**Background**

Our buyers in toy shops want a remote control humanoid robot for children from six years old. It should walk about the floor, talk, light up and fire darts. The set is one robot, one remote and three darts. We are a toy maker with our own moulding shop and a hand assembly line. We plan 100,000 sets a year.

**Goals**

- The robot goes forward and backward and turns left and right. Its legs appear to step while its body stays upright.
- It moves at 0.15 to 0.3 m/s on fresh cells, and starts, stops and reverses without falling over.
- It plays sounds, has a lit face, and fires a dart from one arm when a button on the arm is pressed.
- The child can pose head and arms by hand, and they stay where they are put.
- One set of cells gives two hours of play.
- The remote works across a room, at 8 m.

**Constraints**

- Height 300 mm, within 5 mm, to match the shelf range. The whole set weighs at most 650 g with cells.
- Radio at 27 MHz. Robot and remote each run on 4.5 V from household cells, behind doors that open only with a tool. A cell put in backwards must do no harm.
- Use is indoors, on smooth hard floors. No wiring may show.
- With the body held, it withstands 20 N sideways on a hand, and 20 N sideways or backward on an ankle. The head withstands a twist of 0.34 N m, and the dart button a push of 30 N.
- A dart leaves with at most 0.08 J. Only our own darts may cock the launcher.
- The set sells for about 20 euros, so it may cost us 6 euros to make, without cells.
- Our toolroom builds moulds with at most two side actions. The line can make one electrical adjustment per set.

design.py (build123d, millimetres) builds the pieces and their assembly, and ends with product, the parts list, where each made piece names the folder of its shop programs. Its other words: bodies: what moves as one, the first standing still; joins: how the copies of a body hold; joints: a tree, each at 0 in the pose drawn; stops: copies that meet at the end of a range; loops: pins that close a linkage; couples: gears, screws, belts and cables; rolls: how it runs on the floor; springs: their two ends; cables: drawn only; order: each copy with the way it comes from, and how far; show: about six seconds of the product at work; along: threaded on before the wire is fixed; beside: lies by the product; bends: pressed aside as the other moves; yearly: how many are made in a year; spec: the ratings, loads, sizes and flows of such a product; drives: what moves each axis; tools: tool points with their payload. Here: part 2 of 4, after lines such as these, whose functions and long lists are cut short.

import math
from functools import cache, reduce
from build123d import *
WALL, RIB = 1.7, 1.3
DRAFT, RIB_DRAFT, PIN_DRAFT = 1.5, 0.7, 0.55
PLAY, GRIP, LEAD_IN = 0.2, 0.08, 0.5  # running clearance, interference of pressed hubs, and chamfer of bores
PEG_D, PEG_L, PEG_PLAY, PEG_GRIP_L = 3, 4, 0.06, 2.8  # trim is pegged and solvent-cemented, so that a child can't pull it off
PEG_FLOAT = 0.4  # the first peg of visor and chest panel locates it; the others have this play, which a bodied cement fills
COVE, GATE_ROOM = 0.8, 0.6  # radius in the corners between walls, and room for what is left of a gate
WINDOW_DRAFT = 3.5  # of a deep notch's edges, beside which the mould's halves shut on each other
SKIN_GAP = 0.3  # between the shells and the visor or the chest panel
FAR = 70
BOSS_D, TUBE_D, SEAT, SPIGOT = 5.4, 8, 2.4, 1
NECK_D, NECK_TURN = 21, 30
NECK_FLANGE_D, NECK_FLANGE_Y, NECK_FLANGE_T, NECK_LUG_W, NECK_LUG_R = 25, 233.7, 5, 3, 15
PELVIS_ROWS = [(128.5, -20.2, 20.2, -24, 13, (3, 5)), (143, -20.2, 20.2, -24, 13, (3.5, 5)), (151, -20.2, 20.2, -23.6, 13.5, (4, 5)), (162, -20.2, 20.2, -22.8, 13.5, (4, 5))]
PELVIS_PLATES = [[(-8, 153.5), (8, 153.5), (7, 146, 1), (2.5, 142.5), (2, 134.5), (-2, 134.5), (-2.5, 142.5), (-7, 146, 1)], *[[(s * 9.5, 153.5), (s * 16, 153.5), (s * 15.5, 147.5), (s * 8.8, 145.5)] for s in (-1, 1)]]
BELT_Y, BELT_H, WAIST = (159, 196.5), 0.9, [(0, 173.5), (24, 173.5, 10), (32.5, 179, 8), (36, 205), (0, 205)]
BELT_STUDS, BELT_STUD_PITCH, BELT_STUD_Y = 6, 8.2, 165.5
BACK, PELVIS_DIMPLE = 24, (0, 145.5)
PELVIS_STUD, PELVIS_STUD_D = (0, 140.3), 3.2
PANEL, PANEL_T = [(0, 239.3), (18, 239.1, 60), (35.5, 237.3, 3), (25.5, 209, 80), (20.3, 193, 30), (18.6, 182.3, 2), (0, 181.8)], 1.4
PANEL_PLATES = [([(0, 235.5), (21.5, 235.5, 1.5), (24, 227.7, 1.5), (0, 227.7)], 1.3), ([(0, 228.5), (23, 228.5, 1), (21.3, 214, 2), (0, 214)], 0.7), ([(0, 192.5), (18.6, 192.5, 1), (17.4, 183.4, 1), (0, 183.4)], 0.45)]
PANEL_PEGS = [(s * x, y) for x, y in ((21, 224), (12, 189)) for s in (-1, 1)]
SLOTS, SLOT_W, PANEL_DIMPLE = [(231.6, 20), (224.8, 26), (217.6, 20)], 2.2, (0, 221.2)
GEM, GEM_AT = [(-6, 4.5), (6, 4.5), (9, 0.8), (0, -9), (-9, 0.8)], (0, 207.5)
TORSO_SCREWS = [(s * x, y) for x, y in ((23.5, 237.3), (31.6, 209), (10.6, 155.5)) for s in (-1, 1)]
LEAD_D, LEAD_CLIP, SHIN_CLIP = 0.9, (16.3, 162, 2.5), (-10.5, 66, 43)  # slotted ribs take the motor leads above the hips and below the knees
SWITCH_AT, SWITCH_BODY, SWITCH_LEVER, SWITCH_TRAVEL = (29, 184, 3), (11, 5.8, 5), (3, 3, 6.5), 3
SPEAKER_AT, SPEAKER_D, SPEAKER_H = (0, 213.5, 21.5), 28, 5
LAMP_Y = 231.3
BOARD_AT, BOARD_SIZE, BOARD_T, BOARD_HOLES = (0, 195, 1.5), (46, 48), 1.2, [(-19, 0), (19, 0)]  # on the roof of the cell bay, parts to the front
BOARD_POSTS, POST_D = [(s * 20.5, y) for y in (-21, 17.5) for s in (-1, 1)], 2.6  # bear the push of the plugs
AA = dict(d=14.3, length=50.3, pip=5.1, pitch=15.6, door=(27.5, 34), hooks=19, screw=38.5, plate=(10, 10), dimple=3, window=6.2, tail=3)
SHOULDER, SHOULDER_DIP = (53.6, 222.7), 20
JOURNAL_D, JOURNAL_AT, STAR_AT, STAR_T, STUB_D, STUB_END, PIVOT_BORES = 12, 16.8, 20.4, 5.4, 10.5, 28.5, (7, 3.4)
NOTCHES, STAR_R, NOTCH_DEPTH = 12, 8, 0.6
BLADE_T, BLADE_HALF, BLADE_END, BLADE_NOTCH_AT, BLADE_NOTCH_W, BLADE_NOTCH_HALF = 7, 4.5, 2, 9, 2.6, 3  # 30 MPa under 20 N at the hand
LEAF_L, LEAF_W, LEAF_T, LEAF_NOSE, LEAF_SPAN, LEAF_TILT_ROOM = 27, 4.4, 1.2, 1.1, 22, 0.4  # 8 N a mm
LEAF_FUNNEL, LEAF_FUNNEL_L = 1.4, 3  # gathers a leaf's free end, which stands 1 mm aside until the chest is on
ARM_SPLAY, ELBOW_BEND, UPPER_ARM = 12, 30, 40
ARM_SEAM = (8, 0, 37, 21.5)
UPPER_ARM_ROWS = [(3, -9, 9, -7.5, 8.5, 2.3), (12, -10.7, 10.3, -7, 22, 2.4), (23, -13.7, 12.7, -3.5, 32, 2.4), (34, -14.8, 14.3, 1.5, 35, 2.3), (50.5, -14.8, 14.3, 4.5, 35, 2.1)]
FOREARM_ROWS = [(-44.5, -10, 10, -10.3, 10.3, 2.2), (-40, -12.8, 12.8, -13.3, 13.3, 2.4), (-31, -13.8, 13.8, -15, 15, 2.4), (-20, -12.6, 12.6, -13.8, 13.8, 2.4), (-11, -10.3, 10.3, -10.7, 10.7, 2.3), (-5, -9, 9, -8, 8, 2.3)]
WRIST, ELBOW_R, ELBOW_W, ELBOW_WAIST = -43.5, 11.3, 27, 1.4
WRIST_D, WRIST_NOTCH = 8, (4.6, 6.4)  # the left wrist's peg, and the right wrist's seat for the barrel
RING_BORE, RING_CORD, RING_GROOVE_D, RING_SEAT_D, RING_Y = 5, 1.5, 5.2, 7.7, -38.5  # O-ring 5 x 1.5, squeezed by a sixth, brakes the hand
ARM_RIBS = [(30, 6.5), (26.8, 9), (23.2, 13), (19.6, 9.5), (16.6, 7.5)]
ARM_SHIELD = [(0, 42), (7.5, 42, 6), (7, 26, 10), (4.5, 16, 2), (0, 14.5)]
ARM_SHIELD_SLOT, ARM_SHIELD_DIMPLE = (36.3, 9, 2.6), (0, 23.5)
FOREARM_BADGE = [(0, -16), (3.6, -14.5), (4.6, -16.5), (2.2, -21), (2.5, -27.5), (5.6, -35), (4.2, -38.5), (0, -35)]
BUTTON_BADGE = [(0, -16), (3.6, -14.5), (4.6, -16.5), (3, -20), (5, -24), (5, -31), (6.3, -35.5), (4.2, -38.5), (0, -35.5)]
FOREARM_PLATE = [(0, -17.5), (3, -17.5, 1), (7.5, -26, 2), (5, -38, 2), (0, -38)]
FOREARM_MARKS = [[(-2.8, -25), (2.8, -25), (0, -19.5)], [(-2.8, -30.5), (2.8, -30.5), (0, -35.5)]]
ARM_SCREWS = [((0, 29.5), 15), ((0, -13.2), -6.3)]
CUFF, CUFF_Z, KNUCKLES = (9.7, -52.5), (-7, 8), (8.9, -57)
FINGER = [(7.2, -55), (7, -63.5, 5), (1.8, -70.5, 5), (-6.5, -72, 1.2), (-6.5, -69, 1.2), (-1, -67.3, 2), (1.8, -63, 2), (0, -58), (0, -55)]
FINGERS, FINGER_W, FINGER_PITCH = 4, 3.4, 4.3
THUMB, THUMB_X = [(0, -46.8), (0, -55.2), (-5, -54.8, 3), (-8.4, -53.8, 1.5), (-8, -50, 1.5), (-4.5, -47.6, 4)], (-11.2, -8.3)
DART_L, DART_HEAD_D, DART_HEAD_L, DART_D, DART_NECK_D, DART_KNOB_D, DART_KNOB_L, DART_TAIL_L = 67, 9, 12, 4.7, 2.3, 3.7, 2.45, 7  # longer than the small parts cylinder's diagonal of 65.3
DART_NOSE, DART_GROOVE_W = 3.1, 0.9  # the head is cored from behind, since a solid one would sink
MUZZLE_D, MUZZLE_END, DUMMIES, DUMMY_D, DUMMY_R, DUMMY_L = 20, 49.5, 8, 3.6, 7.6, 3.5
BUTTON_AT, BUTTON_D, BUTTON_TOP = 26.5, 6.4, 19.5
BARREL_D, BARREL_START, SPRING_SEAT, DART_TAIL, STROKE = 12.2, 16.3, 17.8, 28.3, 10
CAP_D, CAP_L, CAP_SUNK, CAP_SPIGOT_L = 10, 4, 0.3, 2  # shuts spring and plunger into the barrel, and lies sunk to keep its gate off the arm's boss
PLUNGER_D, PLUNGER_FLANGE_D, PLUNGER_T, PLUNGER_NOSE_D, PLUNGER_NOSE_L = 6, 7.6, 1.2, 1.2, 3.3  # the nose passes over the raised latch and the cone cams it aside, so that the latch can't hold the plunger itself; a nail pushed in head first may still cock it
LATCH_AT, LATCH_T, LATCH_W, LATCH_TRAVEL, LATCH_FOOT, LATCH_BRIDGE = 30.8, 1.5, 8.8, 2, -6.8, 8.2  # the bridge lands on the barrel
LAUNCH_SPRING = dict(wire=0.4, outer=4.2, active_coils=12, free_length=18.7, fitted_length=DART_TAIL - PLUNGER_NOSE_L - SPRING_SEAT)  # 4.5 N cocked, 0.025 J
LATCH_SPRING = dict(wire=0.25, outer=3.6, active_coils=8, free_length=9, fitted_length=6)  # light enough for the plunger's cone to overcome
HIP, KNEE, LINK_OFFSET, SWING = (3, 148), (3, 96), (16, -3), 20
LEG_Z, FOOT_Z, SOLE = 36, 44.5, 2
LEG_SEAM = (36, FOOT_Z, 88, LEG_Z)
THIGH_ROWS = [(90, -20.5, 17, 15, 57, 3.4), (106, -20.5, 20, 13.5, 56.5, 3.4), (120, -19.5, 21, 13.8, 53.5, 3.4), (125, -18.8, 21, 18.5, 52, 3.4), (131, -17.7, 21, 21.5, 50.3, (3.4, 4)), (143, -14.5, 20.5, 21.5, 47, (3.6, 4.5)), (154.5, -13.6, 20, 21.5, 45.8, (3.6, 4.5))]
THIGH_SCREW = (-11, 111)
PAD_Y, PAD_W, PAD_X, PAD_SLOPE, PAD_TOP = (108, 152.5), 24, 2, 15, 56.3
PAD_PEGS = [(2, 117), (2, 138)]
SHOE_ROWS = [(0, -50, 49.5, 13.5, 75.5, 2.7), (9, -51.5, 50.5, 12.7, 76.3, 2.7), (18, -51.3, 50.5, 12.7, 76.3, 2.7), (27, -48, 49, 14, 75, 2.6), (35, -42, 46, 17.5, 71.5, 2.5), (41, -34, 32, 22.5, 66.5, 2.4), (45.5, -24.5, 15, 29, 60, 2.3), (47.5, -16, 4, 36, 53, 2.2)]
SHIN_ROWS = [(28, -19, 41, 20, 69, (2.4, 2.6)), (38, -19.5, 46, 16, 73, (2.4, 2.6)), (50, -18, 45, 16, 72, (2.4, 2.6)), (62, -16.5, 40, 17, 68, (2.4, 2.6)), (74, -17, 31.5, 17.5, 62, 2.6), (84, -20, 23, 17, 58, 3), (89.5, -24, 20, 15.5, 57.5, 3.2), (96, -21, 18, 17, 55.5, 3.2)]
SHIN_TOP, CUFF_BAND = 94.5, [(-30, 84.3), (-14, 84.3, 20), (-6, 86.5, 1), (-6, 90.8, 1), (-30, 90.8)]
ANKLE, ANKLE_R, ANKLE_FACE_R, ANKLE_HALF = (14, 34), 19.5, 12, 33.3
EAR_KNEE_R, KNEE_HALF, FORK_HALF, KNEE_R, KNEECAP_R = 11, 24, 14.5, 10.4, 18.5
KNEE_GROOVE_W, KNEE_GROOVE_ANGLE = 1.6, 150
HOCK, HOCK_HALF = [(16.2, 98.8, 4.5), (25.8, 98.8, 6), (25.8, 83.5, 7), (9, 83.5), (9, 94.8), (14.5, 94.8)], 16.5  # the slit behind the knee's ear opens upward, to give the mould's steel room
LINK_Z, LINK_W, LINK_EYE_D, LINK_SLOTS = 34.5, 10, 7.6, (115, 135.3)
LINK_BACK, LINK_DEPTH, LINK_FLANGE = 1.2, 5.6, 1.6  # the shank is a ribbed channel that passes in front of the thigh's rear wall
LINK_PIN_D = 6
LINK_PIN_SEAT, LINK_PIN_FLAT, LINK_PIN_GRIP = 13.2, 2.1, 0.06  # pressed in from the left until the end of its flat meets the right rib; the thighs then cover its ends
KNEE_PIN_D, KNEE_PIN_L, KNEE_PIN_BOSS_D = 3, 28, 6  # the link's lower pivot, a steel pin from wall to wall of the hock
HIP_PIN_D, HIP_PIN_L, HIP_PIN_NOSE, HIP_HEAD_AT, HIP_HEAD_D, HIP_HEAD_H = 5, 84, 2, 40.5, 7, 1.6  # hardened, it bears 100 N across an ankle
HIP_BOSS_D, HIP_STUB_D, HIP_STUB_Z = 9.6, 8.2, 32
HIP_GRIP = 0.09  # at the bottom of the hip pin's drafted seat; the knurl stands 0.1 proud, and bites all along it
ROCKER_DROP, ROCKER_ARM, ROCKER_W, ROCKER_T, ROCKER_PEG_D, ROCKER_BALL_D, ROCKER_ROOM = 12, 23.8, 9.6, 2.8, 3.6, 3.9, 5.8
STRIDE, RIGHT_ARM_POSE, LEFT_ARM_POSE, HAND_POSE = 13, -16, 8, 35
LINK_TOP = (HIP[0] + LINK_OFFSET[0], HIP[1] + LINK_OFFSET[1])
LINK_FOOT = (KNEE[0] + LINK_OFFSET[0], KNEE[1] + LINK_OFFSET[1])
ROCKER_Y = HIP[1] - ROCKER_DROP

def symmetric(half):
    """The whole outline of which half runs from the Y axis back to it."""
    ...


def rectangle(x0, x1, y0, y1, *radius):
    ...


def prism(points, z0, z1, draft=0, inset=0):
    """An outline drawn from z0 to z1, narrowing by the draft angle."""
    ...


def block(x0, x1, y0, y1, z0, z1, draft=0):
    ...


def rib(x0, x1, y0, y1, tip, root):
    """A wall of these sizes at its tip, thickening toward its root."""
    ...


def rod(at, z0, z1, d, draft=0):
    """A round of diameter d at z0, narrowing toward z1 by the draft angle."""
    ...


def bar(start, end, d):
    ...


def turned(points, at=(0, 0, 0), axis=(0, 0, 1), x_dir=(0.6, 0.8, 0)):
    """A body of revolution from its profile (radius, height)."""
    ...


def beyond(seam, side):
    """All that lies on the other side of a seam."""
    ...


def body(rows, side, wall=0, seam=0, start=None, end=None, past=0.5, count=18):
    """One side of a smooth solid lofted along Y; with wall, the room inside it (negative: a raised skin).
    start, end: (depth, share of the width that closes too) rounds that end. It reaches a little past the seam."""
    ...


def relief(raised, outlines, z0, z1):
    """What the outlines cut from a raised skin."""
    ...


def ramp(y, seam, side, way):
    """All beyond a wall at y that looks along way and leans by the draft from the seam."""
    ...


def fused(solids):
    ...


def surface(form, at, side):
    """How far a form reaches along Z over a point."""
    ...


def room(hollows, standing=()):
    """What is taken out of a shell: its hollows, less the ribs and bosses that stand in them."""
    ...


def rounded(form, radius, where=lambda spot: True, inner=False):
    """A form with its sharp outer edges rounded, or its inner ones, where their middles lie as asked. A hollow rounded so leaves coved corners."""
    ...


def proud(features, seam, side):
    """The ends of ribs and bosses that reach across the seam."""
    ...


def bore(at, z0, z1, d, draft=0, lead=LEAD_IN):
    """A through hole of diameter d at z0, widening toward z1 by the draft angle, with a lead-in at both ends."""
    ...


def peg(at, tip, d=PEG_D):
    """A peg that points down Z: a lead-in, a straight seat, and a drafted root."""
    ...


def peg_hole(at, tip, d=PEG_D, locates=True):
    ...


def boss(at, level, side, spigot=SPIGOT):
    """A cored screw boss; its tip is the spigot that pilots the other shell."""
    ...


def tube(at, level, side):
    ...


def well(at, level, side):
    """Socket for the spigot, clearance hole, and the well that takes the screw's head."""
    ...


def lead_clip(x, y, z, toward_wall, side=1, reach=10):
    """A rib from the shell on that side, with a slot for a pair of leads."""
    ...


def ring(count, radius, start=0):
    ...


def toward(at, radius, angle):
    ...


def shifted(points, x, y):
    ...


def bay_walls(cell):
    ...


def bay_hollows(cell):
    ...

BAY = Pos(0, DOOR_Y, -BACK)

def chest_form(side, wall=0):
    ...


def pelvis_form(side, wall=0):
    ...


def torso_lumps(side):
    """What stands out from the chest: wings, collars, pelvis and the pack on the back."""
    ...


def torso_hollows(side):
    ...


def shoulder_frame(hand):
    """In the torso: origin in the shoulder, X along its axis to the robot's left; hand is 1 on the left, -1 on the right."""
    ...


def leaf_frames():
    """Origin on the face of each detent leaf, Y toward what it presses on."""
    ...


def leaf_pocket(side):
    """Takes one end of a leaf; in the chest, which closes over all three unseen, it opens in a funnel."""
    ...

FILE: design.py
def torso_shell(side, standing):
    """One half of the torso with the seats of neck, lamp, shoulders, leaves, rocker and switch."""
    root, top, (sx, sy, _), (long, wide, high) = side * FAR, NECK_FLANGE_Y + NECK_FLANGE_T, SWITCH_AT, SWITCH_BODY
    ribs = [rib(-17, 17, top + 0.3, 246, -side, root), rib(-6, 6, LAMP_Y - 1, NECK_FLANGE_Y - 0.2, -side, root)]
    seats = [bar((0, top - 1, 0), (0, 250, 0), NECK_D + 1.5 * PLAY), turned([(0, -3), (2.1, -3), (2.1, -0.05), (3, -0.05), (3, 1.1), (2.6, 1.1), (2.6, 4), (0, 4)], (0, LAMP_Y, 0), (0, 1, 0), (0.6, 0, 0.8))]
    for hand in (1, -1):
        frame, inward = shoulder_frame(hand), lambda *t: sorted(-hand * v for v in t)
        ribs += [frame * rib(*inward(10, STAR_AT - 0.3), -8, 9, -side, root), frame * rib(*inward(STAR_AT + STAR_T + 0.3, STUB_END - 0.4), -11, 20, -side, root)]
        seats += [frame * bar((-hand * 8, 0, 0), (-hand * (STAR_AT + 1), 0, 0), JOURNAL_D + 1.5 * PLAY), frame * bar((-hand * (STAR_AT + 2), 0, 0), (-hand * (STUB_END + 0.3), 0, 0), STUB_D + 1.5 * PLAY)]
        seats.append(frame * turned([(0, STAR_AT - 0.2), (STAR_R + 0.5, STAR_AT - 0.1), (STAR_R + 0.5, STAR_AT + STAR_T + 0.1), (0, STAR_AT + STAR_T + 0.2)], axis=(-hand, 0, 0), x_dir=(0, 0.6, 0.8)))
    mouth, back = (LEAF_SPAN / 2 - LEAF_FUNNEL_L, LEAF_FUNNEL + 0.6) if side > 0 else (LEAF_SPAN / 2, RIB)
    for frame in leaf_frames():
        ribs.append(frame * rib(-LEAF_W / 2 - 1.4, LEAF_W / 2 + 1.4, -LEAF_T - back, LEAF_TILT_ROOM + RIB, side * mouth, root) - frame * block(-1.5, 1.5, 0.05 - LEAF_T, LEAF_TILT_ROOM - 0.05, side * 7, side * 30, PIN_DRAFT))
        seats.append(frame * leaf_pocket(side))
    ribs += [rib(-5.5, 5.5, *sorted(ROCKER_Y + s * (ROCKER_T / 2 + v) for v in (0.2, 1.8)), -side, root) for s in (-1, 1)]
    ribs += [rib(sx - RIB, 45, sy + s * long / 2 - 1.3, sy + s * long / 2 + 1.3, -side, root) for s in (-1, 1)]
    seats += [block(*sorted((s * 14, s * 25)), ROCKER_Y - ROCKER_T / 2 - 0.2, ROCKER_Y + ROCKER_T / 2 + 0.2, ROCKER_ROOM * side - HIP[0], -side, -WINDOW_DRAFT) for s in (-1, 1)]
    belt = chest_form(side, -BELT_H) & block(-45, 45, *BELT_Y, -side * 2, side * FAR, RIB_DRAFT)
    with BuildPart() as shell:
        add(chest_form(side))
        add(belt - prism(symmetric(WAIST), 9, 32, -25, 5.6) if side > 0 else belt)
        for lump in torso_lumps(side):
            add(lump)
        add(beyond(0, side), mode=Mode.SUBTRACT)
        add(room(torso_hollows(side), ribs + standing), mode=Mode.SUBTRACT)
        add(seats, mode=Mode.SUBTRACT)
    return shell.part


def slot(y, long, z0, z1):
    return prism(rectangle(-long / 2, long / 2, y - SLOT_W / 2, y + SLOT_W / 2, SLOT_W), z0, z1, -RIB_DRAFT)


def panel_peg_tip(at):
    return surface(chest_form(1), at, 1) - PEG_L


def hip_lugs(x0, x1, play=0):
    """The rear half's two lugs that close round the hip pin across the seam."""
    half = HIP_PIN_D / 2 + RIB + play
    return [block(*sorted((s * x0, s * x1)), HIP[1] - half, HIP[1] + half, -0.8, RIB + play, RIB_DRAFT) for s in (-1, 1)]


def make_torso_front():
    bosses = [boss(at, 0, 1) for at in TORSO_SCREWS]
    (x, y, z), (sx, sy, sz), (long, wide, high) = SPEAKER_AT, SWITCH_AT, SWITCH_BODY
    standing = bosses + [rod(at, panel_peg_tip(at), FAR, PEG_D + PEG_FLOAT + 2.4, -RIB_DRAFT) for at in PANEL_PEGS]
    standing.append(turned([(SPEAKER_D / 2 + 0.1, -2), (SPEAKER_D / 2 + 1.2, -2), (SPEAKER_D / 2 + 1.5, 20), (SPEAKER_D / 2 - 2.3, 20), (SPEAKER_D / 2 - 2, 0), (SPEAKER_D / 2 + 0.1, 0)], (x, y, z)))
    studs = [((k - (BELT_STUDS - 1) / 2) * BELT_STUD_PITCH, BELT_STUD_Y) for k in range(BELT_STUDS)]
    with BuildPart() as torso:
        add(torso_shell(1, standing))
        add([s - pelvis_form(1, 0.8) for s in relief(pelvis_form(1, -0.6), PELVIS_PLATES, 3, 30)])
        add([rod(PELVIS_STUD, top - 0.7, top + 0.7, PELVIS_STUD_D + 0.5, 20) for top in [surface(pelvis_form(1, -0.6), PELVIS_STUD, 1)]])
        add([prism(shifted([(-2.8, 0), (0, -3.9), (2.8, 0), (0, 3.9)], *at), top - 1, top + 0.8, 45) for at in studs for top in [surface(chest_form(1, -BELT_H), at, 1)]])
        add(proud(bosses, 0, 1))
        add([block(-ROCKER_PEG_D / 2, ROCKER_PEG_D / 2, *sorted(ROCKER_Y + s * (ROCKER_T / 2 + v) for v in (0.3, 1.7)), 0.5, ROCKER_PEG_D / 2 + 0.1 - HIP[0]) for s in (-1, 1)])  # close the rocker's bearings
        add([peg_hole(at, panel_peg_tip(at), locates=at == PANEL_PEGS[0]) for at in PANEL_PEGS] + [slot(*SLOTS[-1], 23, 40)], mode=Mode.SUBTRACT)
        add([block(sx - 0.05, sx + high + 0.1, sy - long / 2 - 0.1, sy + long / 2 + 0.1, sz + wide / 2 + 0.1, -1, -RIB_DRAFT), block(sx + 1, 45, sy - 3.3, sy + 3.3, -1, sz + SWITCH_LEVER[1] / 2 + 0.4, RIB_DRAFT)], mode=Mode.SUBTRACT)
        add([block(*sorted((s * 16, s * 25)), 143, 147, -1, 5.5, RIB_DRAFT) for s in (-1, 1)], mode=Mode.SUBTRACT)  # ways for the motor leads
        add(hip_lugs(15.5, 25, PLAY), mode=Mode.SUBTRACT)
    return torso.part


def pelvis_bores(reach=30):
    """What the left and the right slide form: the hip pin's bores, and the link pin's, of which the right one has a flat."""
    r, face, (x, y) = (HIP_PIN_D + PLAY) / 2, PELVIS_ROWS[0][2] - 0.1, LINK_TOP
    hips = [turned([(0, 14), (r, 14), (r, face - LEAD_IN), (r + 0.3, face), (r + 0.3, reach), (0, reach)], (0, HIP[1], -HIP[0]), (s, 0, 0), (0, 0.6, 0.8)) for s in (1, -1)]
    left, right = (bar((-LINK_PIN_SEAT, y, -x), (s * reach, y, -x), LINK_PIN_D + PLAY / 2) for s in (1, -1))
    return [[hips[0], left], [hips[1], right - block(-FAR, 0, y - 5, y + 5, LINK_PIN_FLAT + PLAY / 4 - x, 0)]]


@cache
def torso_rear_blank():
    lug = math.radians(NECK_TURN)
    stop = NECK_LUG_R * math.sin(lug) + NECK_LUG_W / 2 * math.cos(lug)
    standing = [tube(at, 0, -1) for at in TORSO_SCREWS] + [BAY * wall for wall in bay_walls(AA)]
    standing += [rib(*sorted((s * (stop + 0.05), s * (stop + 1.6))), NECK_FLANGE_Y + 1, 245, -10.2, -FAR) for s in (-1, 1)]
    standing += [rib(*sorted((s * 17.3, s * 25)), LINK_TOP[1] - 5, HIP[1] + 4.2, 1, -FAR) for s in (-1, 1)]
    standing += [rib(*sorted((s * LINK_PIN_SEAT, s * (LINK_PIN_SEAT + 2))), LINK_TOP[1] - 5, LINK_TOP[1] + 5, 5.5 - LINK_TOP[0], -FAR) for s in (-1, 1)]  # the link pin's seats
    x, y, z = LEAD_CLIP
    standing += [rib(*sorted((s * (x + 2), s * 45)), y - RIB / 2 - 0.15, y + RIB / 2 + 0.05, 1, -FAR) for s in (-1, 1)]
    reaching = [lead_clip(s * x, y, z, s, -1, 3) for s in (-1, 1)] + [boss(at[:2], BOARD_AT[2], -1, 0) for at in shifted(BOARD_HOLES, *BOARD_AT[:2])]
    reaching += [rod(at[:2], BOARD_AT[2], -10, POST_D, -RIB_DRAFT) for at in shifted(BOARD_POSTS, *BOARD_AT[:2])]
    with BuildPart() as torso:
        add(torso_shell(-1, standing + reaching))
        add(proud(reaching, 0, -1) + hip_lugs(17.4, 19.4))
        add([well(at, 0, -1) for at in TORSO_SCREWS], mode=Mode.SUBTRACT)
        add(BAY * fused(bay_hollows(AA)), mode=Mode.SUBTRACT)
        with Locations((*PELVIS_DIMPLE, surface(pelvis_form(-1), PELVIS_DIMPLE, -1) - 2.6)):
            Sphere(3, rotation=(90, 0, 0), mode=Mode.SUBTRACT)
        add(Plane.XZ.offset(-ROCKER_Y) * prism(rectangle(-ROCKER_PEG_D / 2 - 0.1, ROCKER_PEG_D / 2 + 0.1, -HIP[0] - ROCKER_PEG_D / 2 - 0.1, 4, ROCKER_PEG_D), -4, 4), mode=Mode.SUBTRACT)
    return torso.part


def make_torso_rear():
    with BuildPart() as torso:
        add(torso_rear_blank())
        add(sum(pelvis_bores(), []), mode=Mode.SUBTRACT)
    return torso.part


def make_chest_panel():
    skin = lambda rise: chest_form(1, -SKIN_GAP - PANEL_T - rise)
    crown = surface(skin(0), GEM_AT, 1)
    with BuildPart() as panel:
        add(relief(skin(0), [symmetric(PANEL)], 2, 40))
        for k, (plate, rise) in enumerate(PANEL_PLATES):
            add(relief(skin(rise), [symmetric(plate)], 3 + k, 40))
        add(prism(shifted(GEM, *GEM_AT), crown - 0.6, crown + 1.4, 42, -0.5))
        add(room([chest_form(1, -SKIN_GAP)], [peg(at, panel_peg_tip(at)) for at in PANEL_PEGS]).fuse(block(-50, 50, 170, 250, 0, 9)), mode=Mode.SUBTRACT)
        add([slot(*groove, 18, 40) - skin(-0.2) for groove in SLOTS[:-1]] + [slot(*SLOTS[-1], 18, 40)], mode=Mode.SUBTRACT)  # the lowest slot lets the sound out
        with Locations((*PANEL_DIMPLE, surface(skin(PANEL_PLATES[1][1]), PANEL_DIMPLE, 1) + 1.5)):
            Sphere(2, rotation=(90, 0, 0), mode=Mode.SUBTRACT)
    return panel.part


def make_detent_leaf():
    end, lead = LEAF_L / 2, LEAF_T / 4
    nose = [(-end, -lead), (LEAD_IN - end, 0), (-LEAF_NOSE - 0.9, 0), (0, LEAF_NOSE + 0.4, 1.5), (LEAF_NOSE + 0.9, 0), (end - LEAD_IN, 0), (end, -lead), (end, -LEAF_T), (-end, -LEAF_T)]
    with BuildPart() as leaf:
        add(Plane.XZ * prism(nose, -LEAF_W / 2, LEAF_W / 2))
        add([prism([(s * (end - 2 * LEAD_IN), t * LEAF_W / 2), (s * end, t * (LEAF_W / 2 - LEAD_IN)), (s * end, t * LEAF_W / 2)], -2, 2) for s in (-1, 1) for t in (-1, 1)], mode=Mode.SUBTRACT)
    return leaf.part


def make_rocker():
    neck_at, half = ROCKER_ARM - 1, ROCKER_T / 2
    plan = symmetric([(0, ROCKER_W / 2), (5, ROCKER_W / 2, 8), (neck_at - 2.5, 1.8), (neck_at, 1.3), (neck_at, -1.3), (neck_at - 2.5, -1.8), (5, -ROCKER_W / 2, 8), (0, -ROCKER_W / 2)])
    with BuildPart() as rocker:
        add(prism(plan, -half, half))
        add([turned([(0, 0), (ROCKER_PEG_D / 2, 0), (ROCKER_PEG_D / 2, half + 1.7), (ROCKER_PEG_D / 2 - 0.3, half + 2), (0, half + 2)], axis=(0, 0, s)) for s in (-1, 1)])
        with Locations((-ROCKER_ARM, 0), (ROCKER_ARM, 0)):
            Sphere(ROCKER_BALL_D / 2, rotation=(0, 0, 90))
        Cylinder(0.75, 10, mode=Mode.SUBTRACT)
    return rocker.part


def make_link_pin():
    """Along X, with its flat and its core-outs toward the front, where the thighs hide them. It ends inside the links' eyes, and so does its gate."""
    r, end = LINK_PIN_D / 2, LINK_Z + LINK_W / 2 - GATE_ROOM
    seat, face = r + PLAY / 4 + LINK_PIN_GRIP / 2, PELVIS_ROWS[0][2] - 1
    pockets = [(s * x0, s * x1) for x0, x1 in ((0.7, LINK_PIN_SEAT - 2), (face + 5, end - 2.5)) for s in (-1, 1)]
    with BuildPart() as pin:
        add(turned([(0, -end), (r - 0.8, -end), (r, 1.2 - end), (r, LINK_PIN_SEAT - 1.5), (seat, LINK_PIN_SEAT - 0.5), (seat, face), (r, face + 0.5), (r, end - 1.2), (r - 0.8, end), (0, end)], axis=(1, 0, 0), x_dir=(0, 1, 0)))
        add(block(-end - 1, -LINK_PIN_SEAT, -r, r, LINK_PIN_FLAT, r + 1), mode=Mode.SUBTRACT)
        add([prism(rectangle(*sorted(span), -0.9, 0.9, 0.8), -1.2, r + 1, -DRAFT) for span in pockets], mode=Mode.SUBTRACT)
    return pin.part


def hip_pin_profile():
    r, head = HIP_PIN_D / 2, HIP_HEAD_D / 2
    return [(0, -HIP_PIN_L), (r - HIP_PIN_NOSE / 2, -HIP_PIN_L), (r, HIP_PIN_NOSE - HIP_PIN_L), (r, 0), (head, 0), (head, HIP_HEAD_H - 0.3), (head - 0.3, HIP_HEAD_H), (0, HIP_HEAD_H)]


def make_hip_pin():
    with BuildPart() as pin:
        add(turned(hip_pin_profile()))
    return pin.part


# ---------------------------------------------------------------- arms

LAUNCHER = Location(Plane.XZ)
HAND = Rot(0, 90 - HAND_POSE, 0)


def arm_frame(hand, swing=0):
    """The arm in its shoulder's frame."""
    return Rot(swing, 0, 0) * Rot(0, 0, hand * (SHOULDER_DIP + ARM_SPLAY)) * Pos(0, -UPPER_ARM) * Rot(-ELBOW_BEND, 0, 0)


def pivot_frame(hand):
    """The shoulder pivot in the arm: Z outward along the shoulder's axis, the blade upright in the arm's draw."""
    shoulder = Plane(arm_frame(hand).inverse())
    axis = shoulder.x_dir * hand
    return Location(Plane(shoulder.origin, x_dir=Vector(0, 0, 1).cross(axis), z_dir=axis))


BLADE_TILT = math.degrees(math.asin(-Plane(pivot_frame(1)).z_dir.Z))


@cache
def upper_arm_form(side, wall=0):
    return body(UPPER_ARM_ROWS, side, wall, ARM_SEAM, end=(16, 1))


@cache
def forearm_form(side, wall=0):
    return body(FOREARM_ROWS, side, wall, past=0.7, count=10)


def elbow(side, wall=0):
    r, half = ELBOW_R - wall, ELBOW_W / 2 - wall
    return turned([(0, -half), (r - 2.5, 0.4 - half, 1.5), (r + 0.2, 2.8 - half, 2), (r - ELBOW_WAIST, 0, 30), (r + 0.2, half - 2.8, 2), (r - 2.5, half - 0.4, 1.5), (0, half)], axis=(1, 0, 0), x_dir=(0, 0.6, -0.8 * side))


@cache
def arm_skin(side):
    with BuildPart() as skin:
        add([upper_arm_form(side), forearm_form(side), elbow(side)])
        if side > 0:
            add(relief(upper_arm_form(1, -0.55), [rectangle(-w / 2, w / 2, y - 0.9, y + 0.9, 0.8) for y, w in ARM_RIBS], 21, 45))
        else:
            y, long, wide = ARM_SHIELD_SLOT
            shield = prism(symmetric(ARM_SHIELD), 12, -20, RIB_DRAFT).cut(prism(rectangle(-long / 2, long / 2, y - wide / 2, y + wide / 2, 1), 13, -21, -RIB_DRAFT), rod(ARM_SHIELD_DIMPLE, 13, -21, 3, -RIB_DRAFT))
            plate = prism(symmetric(FOREARM_PLATE), -5, -20, RIB_DRAFT).cut(*[prism(mark, -4, -21) for mark in FOREARM_MARKS])
            add([upper_arm_form(-1, -0.7) & shield, forearm_form(-1, -0.6) & plate])
        add([beyond(ARM_SEAM, side), ramp(WRIST + 0.1, 0, side, -1)], mode=Mode.SUBTRACT)
    return skin.part

@cache
def arm_room(side):
    """The room in one half of a left arm, the ribs that grip the shoulder pivot's blade, and the screws' posts; both arms share them."""
    pivot = pivot_frame(1)
    level = pivot * Rot(-BLADE_TILT, 0, 0) * Rot(-90, 0, 0)
    station = lambda t: t * math.cos(math.radians(BLADE_TILT))
    grip = lambda half, start: pivot * Rot(-90, 0, 0) * block(-BLADE_T / 2 - 0.05, BLADE_T / 2 + 0.05, start, 20, side * (half + 0.1), -side * 6, -RIB_DRAFT)
    bulkheads = ((BLADE_NOTCH_AT, BLADE_NOTCH_W - 0.5, BLADE_NOTCH_HALF), (BLADE_END + 1.8, RIB, BLADE_HALF))
    ribs = [level * rib(-23, 23, station(t) - thick / 2, station(t) + thick / 2, -side * 1.8, side * 30) - grip(half, 0) for t, thick, half in bulkheads]
    posts = [(boss if side > 0 else tube)(at, z, side) for at, z in ARM_SCREWS]
    forearm = rounded(forearm_form(side, WALL) - ramp(WRIST + 0.1 + WALL, 0, side, -1), COVE, lambda spot: spot.Y < WRIST + 2 * WALL and side * spot.Z > 1)
    hollows = [upper_arm_form(side, WALL), forearm, elbow(side, WALL), grip(BLADE_HALF, BLADE_NOTCH_AT)]
    hollow = room(hollows, posts)
    if side < 0:  # coves round the screws' wells
        hollow = rounded(hollow, COVE, lambda spot: any(abs(math.dist(at, (spot.X, spot.Y)) - TUBE_D / 2) < 0.4 and spot.Z < z - 1 for at, z in ARM_SCREWS))
    return hollow, ribs, posts


def arm_shell(side, badge=None, standing=(), cuts=()):
    """One half of a left arm."""
    hollow, ribs, posts = arm_room(side)
    with BuildPart() as shell:
        add(arm_skin(side))
        if badge:
            add(relief(forearm_form(1, -0.6), [symmetric(badge)], 5, 25))
        add(hollow.cut(*ribs, *standing), mode=Mode.SUBTRACT)
        if ends := proud(posts, ARM_SEAM, side):
            add(ends)
        add([*cuts] + [well(at, z, side) for at, z in ARM_SCREWS] * (side < 0), mode=Mode.SUBTRACT)
    return shell.part


def wrist_bearing(side):
    """The rib that squeezes the O-ring, and the bores for it and for the hand's peg."""
    bores = [bar((0, y - 2, 0), (0, y + 2, 0), d) for y, d in ((WRIST + 1, WRIST_D + PLAY), (RING_Y, RING_SEAT_D))]
    return dict(standing=[rib(-20, 20, RING_Y - RIB / 2, RING_Y + RIB / 2, -side * 0.4, side * 30)], cuts=bores)


def wrist_notch(side):
    half = WRIST_NOTCH[0] + 0.25
    return block(-half, half, WRIST - 1, WRIST + 3.4, -side, side * WRIST_NOTCH[1], WINDOW_DRAFT)


def make_left_arm_front():
    return arm_shell(1, FOREARM_BADGE, **wrist_bearing(1))


def make_left_arm_rear():
    return arm_shell(-1, **wrist_bearing(-1))


def barrel_cradle(side):
    return rib(-20, 20, -BARREL_START - 3 - RIB, -BARREL_START - 3, -side, side * 30), bar((0, -BARREL_START - 2, 0), (0, -BARREL_START - 6, 0), BARREL_D + 0.3)


def make_right_arm_front():
    cradle, seat = barrel_cradle(1)
    guide = rod((0, -BUTTON_AT), LATCH_BRIDGE + LATCH_T + 0.05, 30, BUTTON_D + 2.8, -RIB_DRAFT)
    with BuildPart() as arm:
        add(arm_shell(1, BUTTON_BADGE, [cradle, guide], [seat, wrist_notch(1), rod((0, -BUTTON_AT), 8, 30, BUTTON_D + 0.3, -RIB_DRAFT)]).mirror(Plane.YZ))
    return arm.part


LATCH_SPRING_AT = (0, -LATCH_AT - LATCH_T / 2, LATCH_FOOT - LATCH_SPRING["fitted_length"])


def make_right_arm_rear():
    cradle, seat = barrel_cradle(-1)
    *at, floor = LATCH_SPRING_AT
    with BuildPart() as arm:
        add(arm_shell(-1, None, [cradle, rod(at, floor + 2.8, -30, LATCH_SPRING["outer"] + 2.6, -RIB_DRAFT)], [seat, wrist_notch(-1), rod(at, floor, floor + 3, LATCH_SPRING["outer"] + 0.3)]).mirror(Plane.YZ))
    return arm.part


def blade_notches(x0=-4, x1=4):
    lean = math.tan(math.radians(BLADE_TILT))
    notch = lambda s: [(s * y, -BLADE_NOTCH_AT + z - s * y * lean) for y, z in ((BLADE_NOTCH_HALF, -BLADE_NOTCH_W / 2), (6, -BLADE_NOTCH_W / 2), (6, BLADE_NOTCH_W / 2), (BLADE_NOTCH_HALF, BLADE_NOTCH_W / 2))]
    return [Plane.YZ * prism(notch(s), x0, x1) for s in (-1, 1)]


def pivot_blank():
    down = Plane((arm_frame(1, LEFT_ARM_POSE) * pivot_frame(1)).inverse()).y_dir * -1
    first = math.degrees(math.atan2(down.Y, down.X))
    star = [p for notch, tip in zip(ring(NOTCHES, STAR_R - NOTCH_DEPTH - 0.25, first), ring(NOTCHES, STAR_R + 0.25, first + 180 / NOTCHES)) for p in ((*notch, 1.2), (*tip, 1))]
    back = -STAR_AT - STAR_T
    with BuildPart() as pivot:
        add(prism(star, back, -STAR_AT, RIB_DRAFT))
        add([rod((0, 0), -STAR_AT - 1, -JOURNAL_AT, JOURNAL_D + 0.05, RIB_DRAFT), block(-BLADE_T / 2, BLADE_T / 2, -BLADE_HALF, BLADE_HALF, -JOURNAL_AT - 0.5, -BLADE_END, 0.55)])
        add(rod((0, 0), back + 1, -STUB_END, STUB_D + 0.05, RIB_DRAFT))
        add([rod((0, 0), -STUB_END - 1, -JOURNAL_AT - 2.4, PIVOT_BORES[0], RIB_DRAFT), rod((0, 0), -BLADE_END, -STAR_AT, PIVOT_BORES[1], PIN_DRAFT)], mode=Mode.SUBTRACT)
    return pivot.part


def make_shoulder_pivot():
    with BuildPart() as pivot:
        add(pivot_blank())
        add(blade_notches(), mode=Mode.SUBTRACT)
    return pivot.part


def make_hand():
    (half, end), (low, high), top, r = CUFF, CUFF_Z, WRIST - 0.1, WRIST_D / 2
    back = symmetric([(0, top), (half, top, 2.5), (half, end + 1, 1), (KNUCKLES[0], end - 1), (*KNUCKLES, 1.5), (0, KNUCKLES[1])])
    cuff, flange, floor = rectangle(-half, half, end, top, 2.5), WRIST + WALL + 0.3, RING_GROOVE_D / 2
    groove = [(floor, RING_Y - 1), (floor, RING_Y + 1), (floor + 0.5, RING_Y + 1.1), (floor + 0.5, RING_Y + 1.6), (floor - 0.2, RING_Y + 2.5), (0, RING_Y + 2.55)]
    profile = lambda points, x0, x1, z0, z1: Plane.YZ * prism([(y, z, *r) for z, y, *r in points], x0 - 2, x1 + 2) & block(x0, x1, -90, -40, z0, z1, DRAFT)
    with BuildPart() as hand:
        add([prism(back, 0, high - 2.5, DRAFT), prism(back, high - 2.5, high, 14, (high - 2.5) * math.tan(math.radians(DRAFT))), prism(cuff, 0, low, DRAFT, 0.3)])
        add(turned([(0, top - 1), (r, top - 1), (r, flange), (r + 1.8, flange + 0.05), (r + 1.8, flange + 1.9), *groove], axis=(0, 1, 0), x_dir=(1, 0, 0)))  # the wrist's peg
        for k in range(FINGERS):
            x = (k - (FINGERS - 1) / 2) * FINGER_PITCH
            add(profile([(z, y + 0.7 * abs(k - 1.5) * (y < -61), *r) for z, y, *r in FINGER], x - FINGER_W / 2, x + FINGER_W / 2, -8, 12))
        add(profile(THUMB, *THUMB_X, 0.5, -11))
        add([prism(cuff, low - 1, high - 2.2, DRAFT, 2), block(-1.6, 1.6, WRIST + 0.4, flange + 0.5, low, r - 2, RIB_DRAFT), block(-6.4, 6.4, KNUCKLES[1] + 2.2, end - 0.1, -0.1, high - 2.4, DRAFT)], mode=Mode.SUBTRACT)  # the hollow of the palm
    return hand.part


def barrel_slots(y0=-12, y1=12):
    """The latch's slot and the two flats that sit in the wrist."""
    across = lambda x0, x1, z0, z1: block(x0, x1, y0, y1, z0, z1)
    return [across(-LATCH_W / 2 - 0.15, LATCH_W / 2 + 0.15, LATCH_AT - 0.05, LATCH_AT + LATCH_T + 0.35)] + [across(*sorted((s * (WRIST_NOTCH[0] - 0.15), s * 7)), -WRIST - WALL - 0.45, -WRIST + 0.1) for s in (-1, 1)]


def shank_radius(from_tail):
    return DART_D / 2 - (DART_L - DART_HEAD_L - from_tail) * math.tan(math.radians(PIN_DRAFT))


def barrel_blank():
    face, stop, nose = 0.1 - WRIST, DART_TAIL + PLUNGER_T - 0.3, DART_TAIL + STROKE + 0.5
    r, flange, plunger, dart = BARREL_D / 2, PLUNGER_FLANGE_D / 2 + 0.15, PLUNGER_D / 2 + 0.15, shank_radius(nose - DART_TAIL) + PLAY / 2
    mouth = shank_radius(MUZZLE_END + DUMMY_L + 0.5 - DART_TAIL) + PLAY / 2  # the bore follows the dart's taper, and takes no pencil
    socket = (CAP_D + PEG_PLAY) / 2
    with BuildPart() as barrel:
        add(turned([(flange + 0.12, BARREL_START + CAP_L), (socket, BARREL_START + CAP_L), (socket + 0.04, BARREL_START + 0.4), (socket + 0.3, BARREL_START), (r - 0.1, BARREL_START), (r + 0.2, face), (r + 0.25, face + 3), (MUZZLE_D / 2 - 1.7, face + 3), (MUZZLE_D / 2 - 1.6, face), (MUZZLE_D / 2, face), (MUZZLE_D / 2 - 0.2, MUZZLE_END, 0.6), (4.4, MUZZLE_END), (4.2, MUZZLE_END + DUMMY_L + 1), (mouth + 0.4, MUZZLE_END + DUMMY_L + 1), (mouth, MUZZLE_END + DUMMY_L + 0.5), (dart, nose), (plunger, nose), (plunger + 0.12, stop), (flange, stop)]))
        add([rod(at, MUZZLE_END - 0.5, MUZZLE_END + DUMMY_L, DUMMY_D, DRAFT) for at in ring(DUMMIES, DUMMY_R)])
        add([rod(at, MUZZLE_END + 1.5, MUZZLE_END + 5, DUMMY_D - 2) for at in ring(DUMMIES, DUMMY_R)], mode=Mode.SUBTRACT)
    return barrel.part


def make_barrel():
    with BuildPart() as barrel:
        add(barrel_blank())
        add(barrel_slots(), mode=Mode.SUBTRACT)
    return barrel.part


def make_barrel_cap():
    """The launch spring's seat, cemented into the barrel."""
    r, inside, spigot, end = CAP_D / 2, PLUNGER_FLANGE_D / 2 + 0.25, LAUNCH_SPRING["outer"] / 2 - LAUNCH_SPRING["wire"] - 0.15, BARREL_START + CAP_L
    with BuildPart() as cap:
        add(turned([(0, BARREL_START + CAP_SUNK), (r, BARREL_START + CAP_SUNK), (r, end - 1), (r - 0.3, end), (inside + 0.05, end), (inside, SPRING_SEAT), (spigot, SPRING_SEAT), (spigot - 0.3, SPRING_SEAT + CAP_SPIGOT_L), (0, SPRING_SEAT + CAP_SPIGOT_L)]))
    return cap.part


def make_plunger():
    r, hollow, back, seat = PLUNGER_D / 2, LAUNCH_SPRING["outer"] / 2 + 0.1, DART_TAIL - STROKE - 0.3, DART_TAIL - PLUNGER_NOSE_L
    with BuildPart() as plunger:
        add(turned([(hollow + 0.08, back), (PLUNGER_FLANGE_D / 2, back), (PLUNGER_FLANGE_D / 2, back + PLUNGER_T), (r + 0.07, back + PLUNGER_T), (r, seat), (PLUNGER_NOSE_D / 2, DART_TAIL), (0, DART_TAIL), (0, seat), (hollow, seat)]))
        add(block(-r, r, -PLUNGER_FLANGE_D, GATE_ROOM - PLUNGER_FLANGE_D / 2, back - 1, back + PLUNGER_T + 1), mode=Mode.SUBTRACT)  # a flat for the gate
    return plunger.part


def latch_eye(y0=-LATCH_AT + 1, y1=-LATCH_AT - LATCH_T - 1):
    return bar((0, y0, LATCH_TRAVEL), (0, y1, LATCH_TRAVEL), PLUNGER_D + 0.4)


def latch_blank():
    at, back, front, top = (0, -BUTTON_AT), -LATCH_AT, -LATCH_AT - LATCH_T, LATCH_BRIDGE + LATCH_T
    with BuildPart() as latch:
        add(turned([(0, top - 0.5), (BUTTON_D / 2, top - 0.5), (BUTTON_D / 2 - 0.15, BUTTON_TOP, 1.2), (0, BUTTON_TOP)], (*at, 0)))
        add(prism(rectangle(-LATCH_W / 2 - 0.1, LATCH_W / 2 + 0.1, front - 0.3, -BUTTON_AT + BUTTON_D / 2 + 0.8), LATCH_BRIDGE, top))
        add([block(-LATCH_W / 2, LATCH_W / 2, front - 0.15, back, LATCH_BRIDGE + 0.5, LATCH_FOOT, 0.52), block(-1, 1, front + 0.1, back - 0.25, LATCH_FOOT + 0.5, LATCH_FOOT - 2)])
        add(rod(at, LATCH_BRIDGE - 0.1, BUTTON_TOP - 1.6, BUTTON_D - 3, RIB_DRAFT), mode=Mode.SUBTRACT)
    return latch.part


def make_latch():
    with BuildPart() as latch:
        add(latch_blank())
        add(latch_eye(), mode=Mode.SUBTRACT)
    return latch.part


def dart_blank():
    head, r, nose = DART_L - DART_HEAD_L, DART_HEAD_D / 2, DART_L - DART_NOSE
    with BuildPart() as dart:
        with BuildSketch(Plane.XZ):
            with BuildLine():
                Polyline((0, DART_L), (0, 0), (DART_KNOB_D / 2 - 0.9, 0), (DART_KNOB_D / 2, 1.3), (shank_radius(DART_TAIL_L), DART_TAIL_L), (DART_D / 2, head), (DART_D / 2 + 0.09, nose), (DART_D / 2 + DART_GROOVE_W, nose), (DART_D / 2 + DART_GROOVE_W + 0.15, head), (r - 0.4, head), (r, head + 0.6), (r - 0.1, DART_L - r + 0.1))
                CenterArc((0, DART_L - r + 0.1), r - 0.1, 0, 90)
            make_face()
        revolve(axis=Axis.Z)
    return dart.part


def dart_neck():
    """What the two jaws of the mould take off the tail."""
    return turned([(DART_NECK_D / 2, DART_KNOB_L), (3, DART_KNOB_L), (3, DART_TAIL_L), (DART_KNOB_D / 2 + 0.1, DART_TAIL_L), (DART_NECK_D / 2, 5.2)])


def make_dart():
    with BuildPart() as dart:
        add(dart_blank())
        add(dart_neck(), mode=Mode.SUBTRACT)
    return dart.part


def coil(spring):
    with BuildPart() as coils:
        Cylinder(spring["outer"] / 2, spring["fitted_length"], align=(Align.CENTER, Align.CENTER, Align.MIN))
        Cylinder(spring["outer"] / 2 - spring["wire"], spring["fitted_length"], align=(Align.CENTER, Align.CENTER, Align.MIN), mode=Mode.SUBTRACT)
    return coils.part


def make_launch_spring():
    return coil(LAUNCH_SPRING)


def make_latch_spring():
    return coil(LATCH_SPRING)


# ---------------------------------------------------------------- thighs; side 1 is the outer shell of the left leg

@cache
def thigh_form(side, wall=0):
    return body(THIGH_ROWS, side, wall, LEG_Z, end=(9, 0.7), count=24)


def kneecap(side, radius, half, lowest, wall=0, draft=RIB_DRAFT):
    """The thigh's barrel and the cap in front of it, or the room that they sweep in the shin."""
    z0, z1 = LEG_Z - side * (1 + wall), LEG_Z + side * (half - wall)
    sector = prism([toward(KNEE, 4, 10), toward(KNEE, 40, 140), toward(KNEE, 40, lowest), toward(KNEE, 2, 270)], z0 - side, z1 + side, RIB_DRAFT, wall)
    return [rod(KNEE, z0, z1, 2 * (KNEE_R + radius - KNEECAP_R - wall), RIB_DRAFT), rod(KNEE, z0, z1, 2 * (radius - wall), draft) & sector]


def below_thigh(side, wall=0):
    """What the knee's travel takes off the thigh: its front edge lands on the shin's top at the end of the stride."""
    drop = KNEE[1] - SHIN_TOP
    corner = toward(KNEE, drop, 270 - SWING)
    points = [toward(corner, 40, 180 - SWING), corner, toward(corner, 30, SWING + 17), (40, 70), (-40, 70)]
    return [prism(points, LEG_Z - side * 3, LEG_Z + side * 30, -DRAFT, 0.08 - wall), rod(KNEE, LEG_Z + side * (FORK_HALF - PLAY - wall), LEG_Z + side * 30, 2 * (EAR_KNEE_R + 0.3 + wall), -DRAFT)]


def pad_peg_tip(at):
    return surface(thigh_form(1), at, 1) - PEG_L


@cache
def thigh_shell(side):
    (x, y), cheek = HIP, PELVIS_ROWS[0][2] + 0.3
    link_z = LINK_Z + side * (LINK_W / 2 + 0.3)
    post = (boss if side > 0 else tube)(THIGH_SCREW, LEG_Z, side)
    standing = [post, rod(HIP, LEG_Z + side * (1 if side > 0 else 8), LEG_Z + side * 30, HIP_BOSS_D, -RIB_DRAFT)]
    standing += [rod(at, pad_peg_tip(at), FAR, PEG_D + 2.4, -RIB_DRAFT) for at in PAD_PEGS] * (side > 0)
    fork = rectangle(x - (ROCKER_BALL_D + PLAY) / 2, x + (ROCKER_BALL_D + PLAY) / 2, ROCKER_Y - 3.4, ROCKER_Y + 3, 1)
    standing += [prism(fork, ROCKER_ARM + 2, 0, -RIB_DRAFT, -RIB)] * (side < 0)
    cuts = [block(LINK_TOP[0] - ahead, 30, y0, y1, LEG_Z - side, link_z, RIB_DRAFT) for ahead, y0, y1 in ((11, LINK_FOOT[1], LINK_SLOTS[0]), (6.6, LINK_SLOTS[1], 160))]
    cuts.append(block(LINK_TOP[0] - 10, 30, LINK_FOOT[1] - 0.5, LINK_FOOT[1] + 3, LEG_Z - side, link_z, WINDOW_DRAFT))
    cuts += [rod(KNEE, LEG_Z, LEG_Z + side * 20, (BOSS_D if side > 0 else TUBE_D) + 0.6), block(KNEE[0] - 13, KNEE[0] - 5, 84, KNEE[1] - 1.5, LEG_Z - side, LEG_Z + side * 2.8)]
    if side > 0:
        cuts += [peg_hole(at, pad_peg_tip(at)) for at in PAD_PEGS]
    else:
        cuts += [well(THIGH_SCREW, LEG_Z, -1), bore(HIP, LEG_Z - 8, cheek, HIP_PIN_D + PLAY - 0.05, PIN_DRAFT, 0.4), prism(fork, ROCKER_ARM + 3, 15, -PIN_DRAFT), prism(fork, ROCKER_ARM - 1.3, cheek, -35, 0.1), block(LINK_TOP[0] - 5.2, 30, LINK_SLOTS[1] + 1, 160, LEG_Z, 10, -RIB_DRAFT), prism(rectangle(x - 9.4, x - 5.6, y - 7, y + 0.5, 1.5), 27, 15, -RIB_DRAFT)]
    hollow = fused([thigh_form(side, WALL).cut(*below_thigh(side, WALL), ramp(THIGH_ROWS[-1][0] - WALL - 0.2, LEG_Z, side, 1)), *kneecap(side, KNEECAP_R, FORK_HALF - PLAY, 199, WALL)])
    with BuildPart() as shell:
        add(thigh_form(side).cut(*below_thigh(side)))
        add(kneecap(side, KNEECAP_R, FORK_HALF - PLAY, 199) + [rod(HIP, 28, cheek, HIP_STUB_D, RIB_DRAFT)] * (side < 0))
        add(beyond(LEG_Z, side), mode=Mode.SUBTRACT)
        add(room([rounded(hollow, COVE, lambda spot: side * (spot.Z - LEG_Z) > 0 and spot.Y < KNEE[1] + KNEECAP_R)], standing), mode=Mode.SUBTRACT)
        if side > 0:
            add(proud([post], LEG_Z, 1) + [rod(HIP, HIP_STUB_Z, LEG_Z + 2, HIP_STUB_D, -RIB_DRAFT)])
        add(cuts, mode=Mode.SUBTRACT)
    return shell.part


def other_leg(part):
    with BuildPart() as mirrored:
        add(part.mirror(Plane.XY))
    return mirrored.part


def make_left_thigh_outer():
    """The hip pin's knurl is pressed into it until the nose bottoms."""
    r, floor = (HIP_PIN_D - HIP_GRIP) / 2, HIP_PIN_L - HIP_HEAD_AT
    mouth = r + (floor - HIP_PIN_NOSE - HIP_STUB_Z) * math.tan(math.radians(PIN_DRAFT))
    with BuildPart() as thigh:
        add(thigh_shell(1))
        add(turned([(0, HIP_STUB_Z - 0.2), (mouth + LEAD_IN + 0.2, HIP_STUB_Z - 0.2), (mouth, HIP_STUB_Z + LEAD_IN), (r, floor - HIP_PIN_NOSE + 0.2), (r - HIP_PIN_NOSE / 2 + 0.2, floor), (0, floor)], (*HIP, 0)), mode=Mode.SUBTRACT)
    return thigh.part


def make_right_thigh_outer():
    with BuildPart() as thigh:
        add(thigh_shell(1).mirror(Plane.XY))
        add([bore(HIP, -HIP_STUB_Z, 0.1 - HIP_HEAD_AT, HIP_PIN_D + PLAY - 0.05, PIN_DRAFT, 0.3), rod(HIP, 0.1 - HIP_HEAD_AT, -50, HIP_HEAD_D + 0.3, -DRAFT)], mode=Mode.SUBTRACT)
    return thigh.part


def make_left_thigh_inner():
    return thigh_shell(-1)


def make_right_thigh_inner():
    return other_leg(thigh_shell(-1))


def pad_form(wall=0):
    (y0, y1), half = PAD_Y, PAD_W / 2
    long = (y1 - y0) / 2 / math.cos(math.radians(PAD_SLOPE))
    crown = Pos(PAD_X, (y0 + y1) / 2, PAD_TOP) * Rot(-PAD_SLOPE, 0, 0) * prism(rectangle(-half + 4.5, half - 4.5, 4.5 - long, long - 4.5, 7), -wall, -22, -52, wall * 0.4)
    return prism(rectangle(PAD_X - half, PAD_X + half, y0, y1, 10), LEG_Z + 2 - wall, FAR, DRAFT, wall - 0.4) & crown


@cache
def make_left_pad():
    pegs = [peg(at, pad_peg_tip(at)) for at in PAD_PEGS]
    with BuildPart() as pad:
        add(pad_form())
        add(room([rounded(pad_form(WALL - 0.2), 2 * COVE, lambda spot: spot.Z > LEG_Z + 2), thigh_form(1, -0.1)], pegs), mode=Mode.SUBTRACT)
    return pad.part


def make_right_pad():
    return other_leg(make_left_pad())


def make_link():
    (x, top), foot = LINK_TOP, LINK_FOOT[1]
    z0, z1 = -LINK_W / 2, LINK_W / 2
    back, front = x - LINK_BACK, x - LINK_BACK - LINK_DEPTH
    shank = [(x - 3.5, foot), (x + 1.5, foot), (x + 1.8, foot + 8, 6), (back, foot + 16, 6), (back, top - 7, 2), (x + 1, top), (x - 3.9, top), (front, top - 10, 10), (front, foot + 18, 10), (x - 3.5, foot + 7, 10)]
    x0, x1 = front + LINK_FLANGE, back - LINK_FLANGE
    pockets = [[(x - 2, foot + 4, 0.6), (x, foot + 4, 0.6), (x + 0.1, foot + 8, 0.6), (x1, foot + 15, 0.6), (x0 + 0.7, foot + 15, 0.6), (x - 2, foot + 7.5, 0.6)]]
    pockets += [rectangle(x0, x1, foot + y, foot + y + 8.5, 0.6) for y in (16.5, 26.5)] + [[(x0, foot + 36.5, 0.6), (x1, foot + 36.5, 0.6), (x1, top - 5.5, 0.6), (x0 + 1, top - 5.5, 0.6), (x0, top - 10, 0.6)]]
    with BuildPart() as link:
        add([prism(shank, z0, z1, RIB_DRAFT), rod(LINK_TOP, z0, z1, LINK_PIN_D + 3, RIB_DRAFT), rod(LINK_FOOT, z0, z1, LINK_EYE_D, RIB_DRAFT)])
        add([bore(LINK_TOP, z0, z1, LINK_PIN_D + PLAY, PIN_DRAFT, 0.4), bore(LINK_FOOT, z0, z1, KNEE_PIN_D + PLAY, PIN_DRAFT)], mode=Mode.SUBTRACT)
        add([prism(pocket, z0 + LINK_FLANGE, z1 + 1, -RIB_DRAFT) for pocket in pockets], mode=Mode.SUBTRACT)
    return link.part


# ---------------------------------------------------------------- shins and feet

@cache
def shoe_form(side, wall=0):
    return body(SHOE_ROWS, side, wall, LEG_SEAM)


def shin_form(side, wall=0):
    return body(SHIN_ROWS, side, wall, LEG_SEAM, past=0.7) - ramp(SHIN_TOP - wall, LEG_Z, side, 1)


def ankle_disc(side, wall=0):
    face, r = ANKLE_HALF - wall, ANKLE_FACE_R
    groove = [(r - 3.3, face), (r - 3.8, face - 0.6), (r - 4.6, face - 0.6), (r - 5.1, face)] * (not wall)
    return turned([(0, 10 - wall), (ANKLE_R + 0.5 - wall, 10 - wall), (ANKLE_R - wall, face - 5 + wall / 2, 2), (r - wall / 3, face, 2), *groove, (0, face)], (*ANKLE, FOOT_Z), (0, 0, side))


def knee_ear(side):
    r, face = EAR_KNEE_R, KNEE_HALF
    return turned([(0, FORK_HALF), (r, FORK_HALF), (r - 0.2, face - 2, 1.5), (r - 3.5, face, 1), (5.9, face), (5.5, face - 0.5), (4.9, face - 0.5), (4.5, face), (0, face)], (*KNEE, LEG_Z), (0, 0, side))


def roll(at, seam, side, radius, half, wall=0):
    return turned([(0, -3 - wall), (radius - wall, -3 - wall), (radius - 0.3 - wall, half - wall, *[1.2] * (not wall)), (0, half - wall)], (*at, seam), (0, 0, side))


def hock(side, wall=0):
    """The barrel across the back of the shin that takes the link."""
    return prism(HOCK, LEG_Z - side * (3 + wall), LEG_Z + side * (HOCK_HALF - wall), RIB_DRAFT, wall)


def ankle_grooves(side):
    """The line that runs level across each ankle disc."""
    face, r = ANKLE_HALF, ANKLE_FACE_R
    line = [(r - 1, face - 0.5), (r + 0.3, face - 0.7), (ANKLE_R - 1.2, face - 4.8), (ANKLE_R - 1.2, face + 1), (r - 1, face + 1)]
    return [Plane((*ANKLE, FOOT_Z), x_dir=(s, 0, 0), z_dir=(0, -s * side, 0)) * prism(line, -0.5, 0.5) for s in (-1, 1)]


def knee_groove(side):
    """The line that runs forward and up from the ring on each ear."""
    r, face = EAR_KNEE_R, KNEE_HALF
    line = [(5.2, face - 0.45), (r - 3.4, face - 0.45), (r - 0.6, face - 2.2), (r + 1, face - 2.8), (r + 1, face + 1), (5.2, face + 1)]
    x, y = toward((0, 0), 1, KNEE_GROOVE_ANGLE)
    return Plane((*KNEE, LEG_Z), x_dir=(x, y, 0), z_dir=(side * y, -side * x, 0)) * prism(line, -KNEE_GROOVE_W / 2, KNEE_GROOVE_W / 2)


def knee_pin_seat(cheek, side):
    r, deep = KNEE_PIN_D / 2 + 0.02, abs(LEG_Z + side * (KNEE_PIN_L / 2 + 0.1) - cheek)
    mouth = r + deep * math.tan(math.radians(PIN_DRAFT))
    return turned([(0, -0.1), (mouth + LEAD_IN, -0.1), (mouth, LEAD_IN - 0.1), (r, deep), (0, deep)], (*LINK_FOOT, cheek), (0, 0, side))
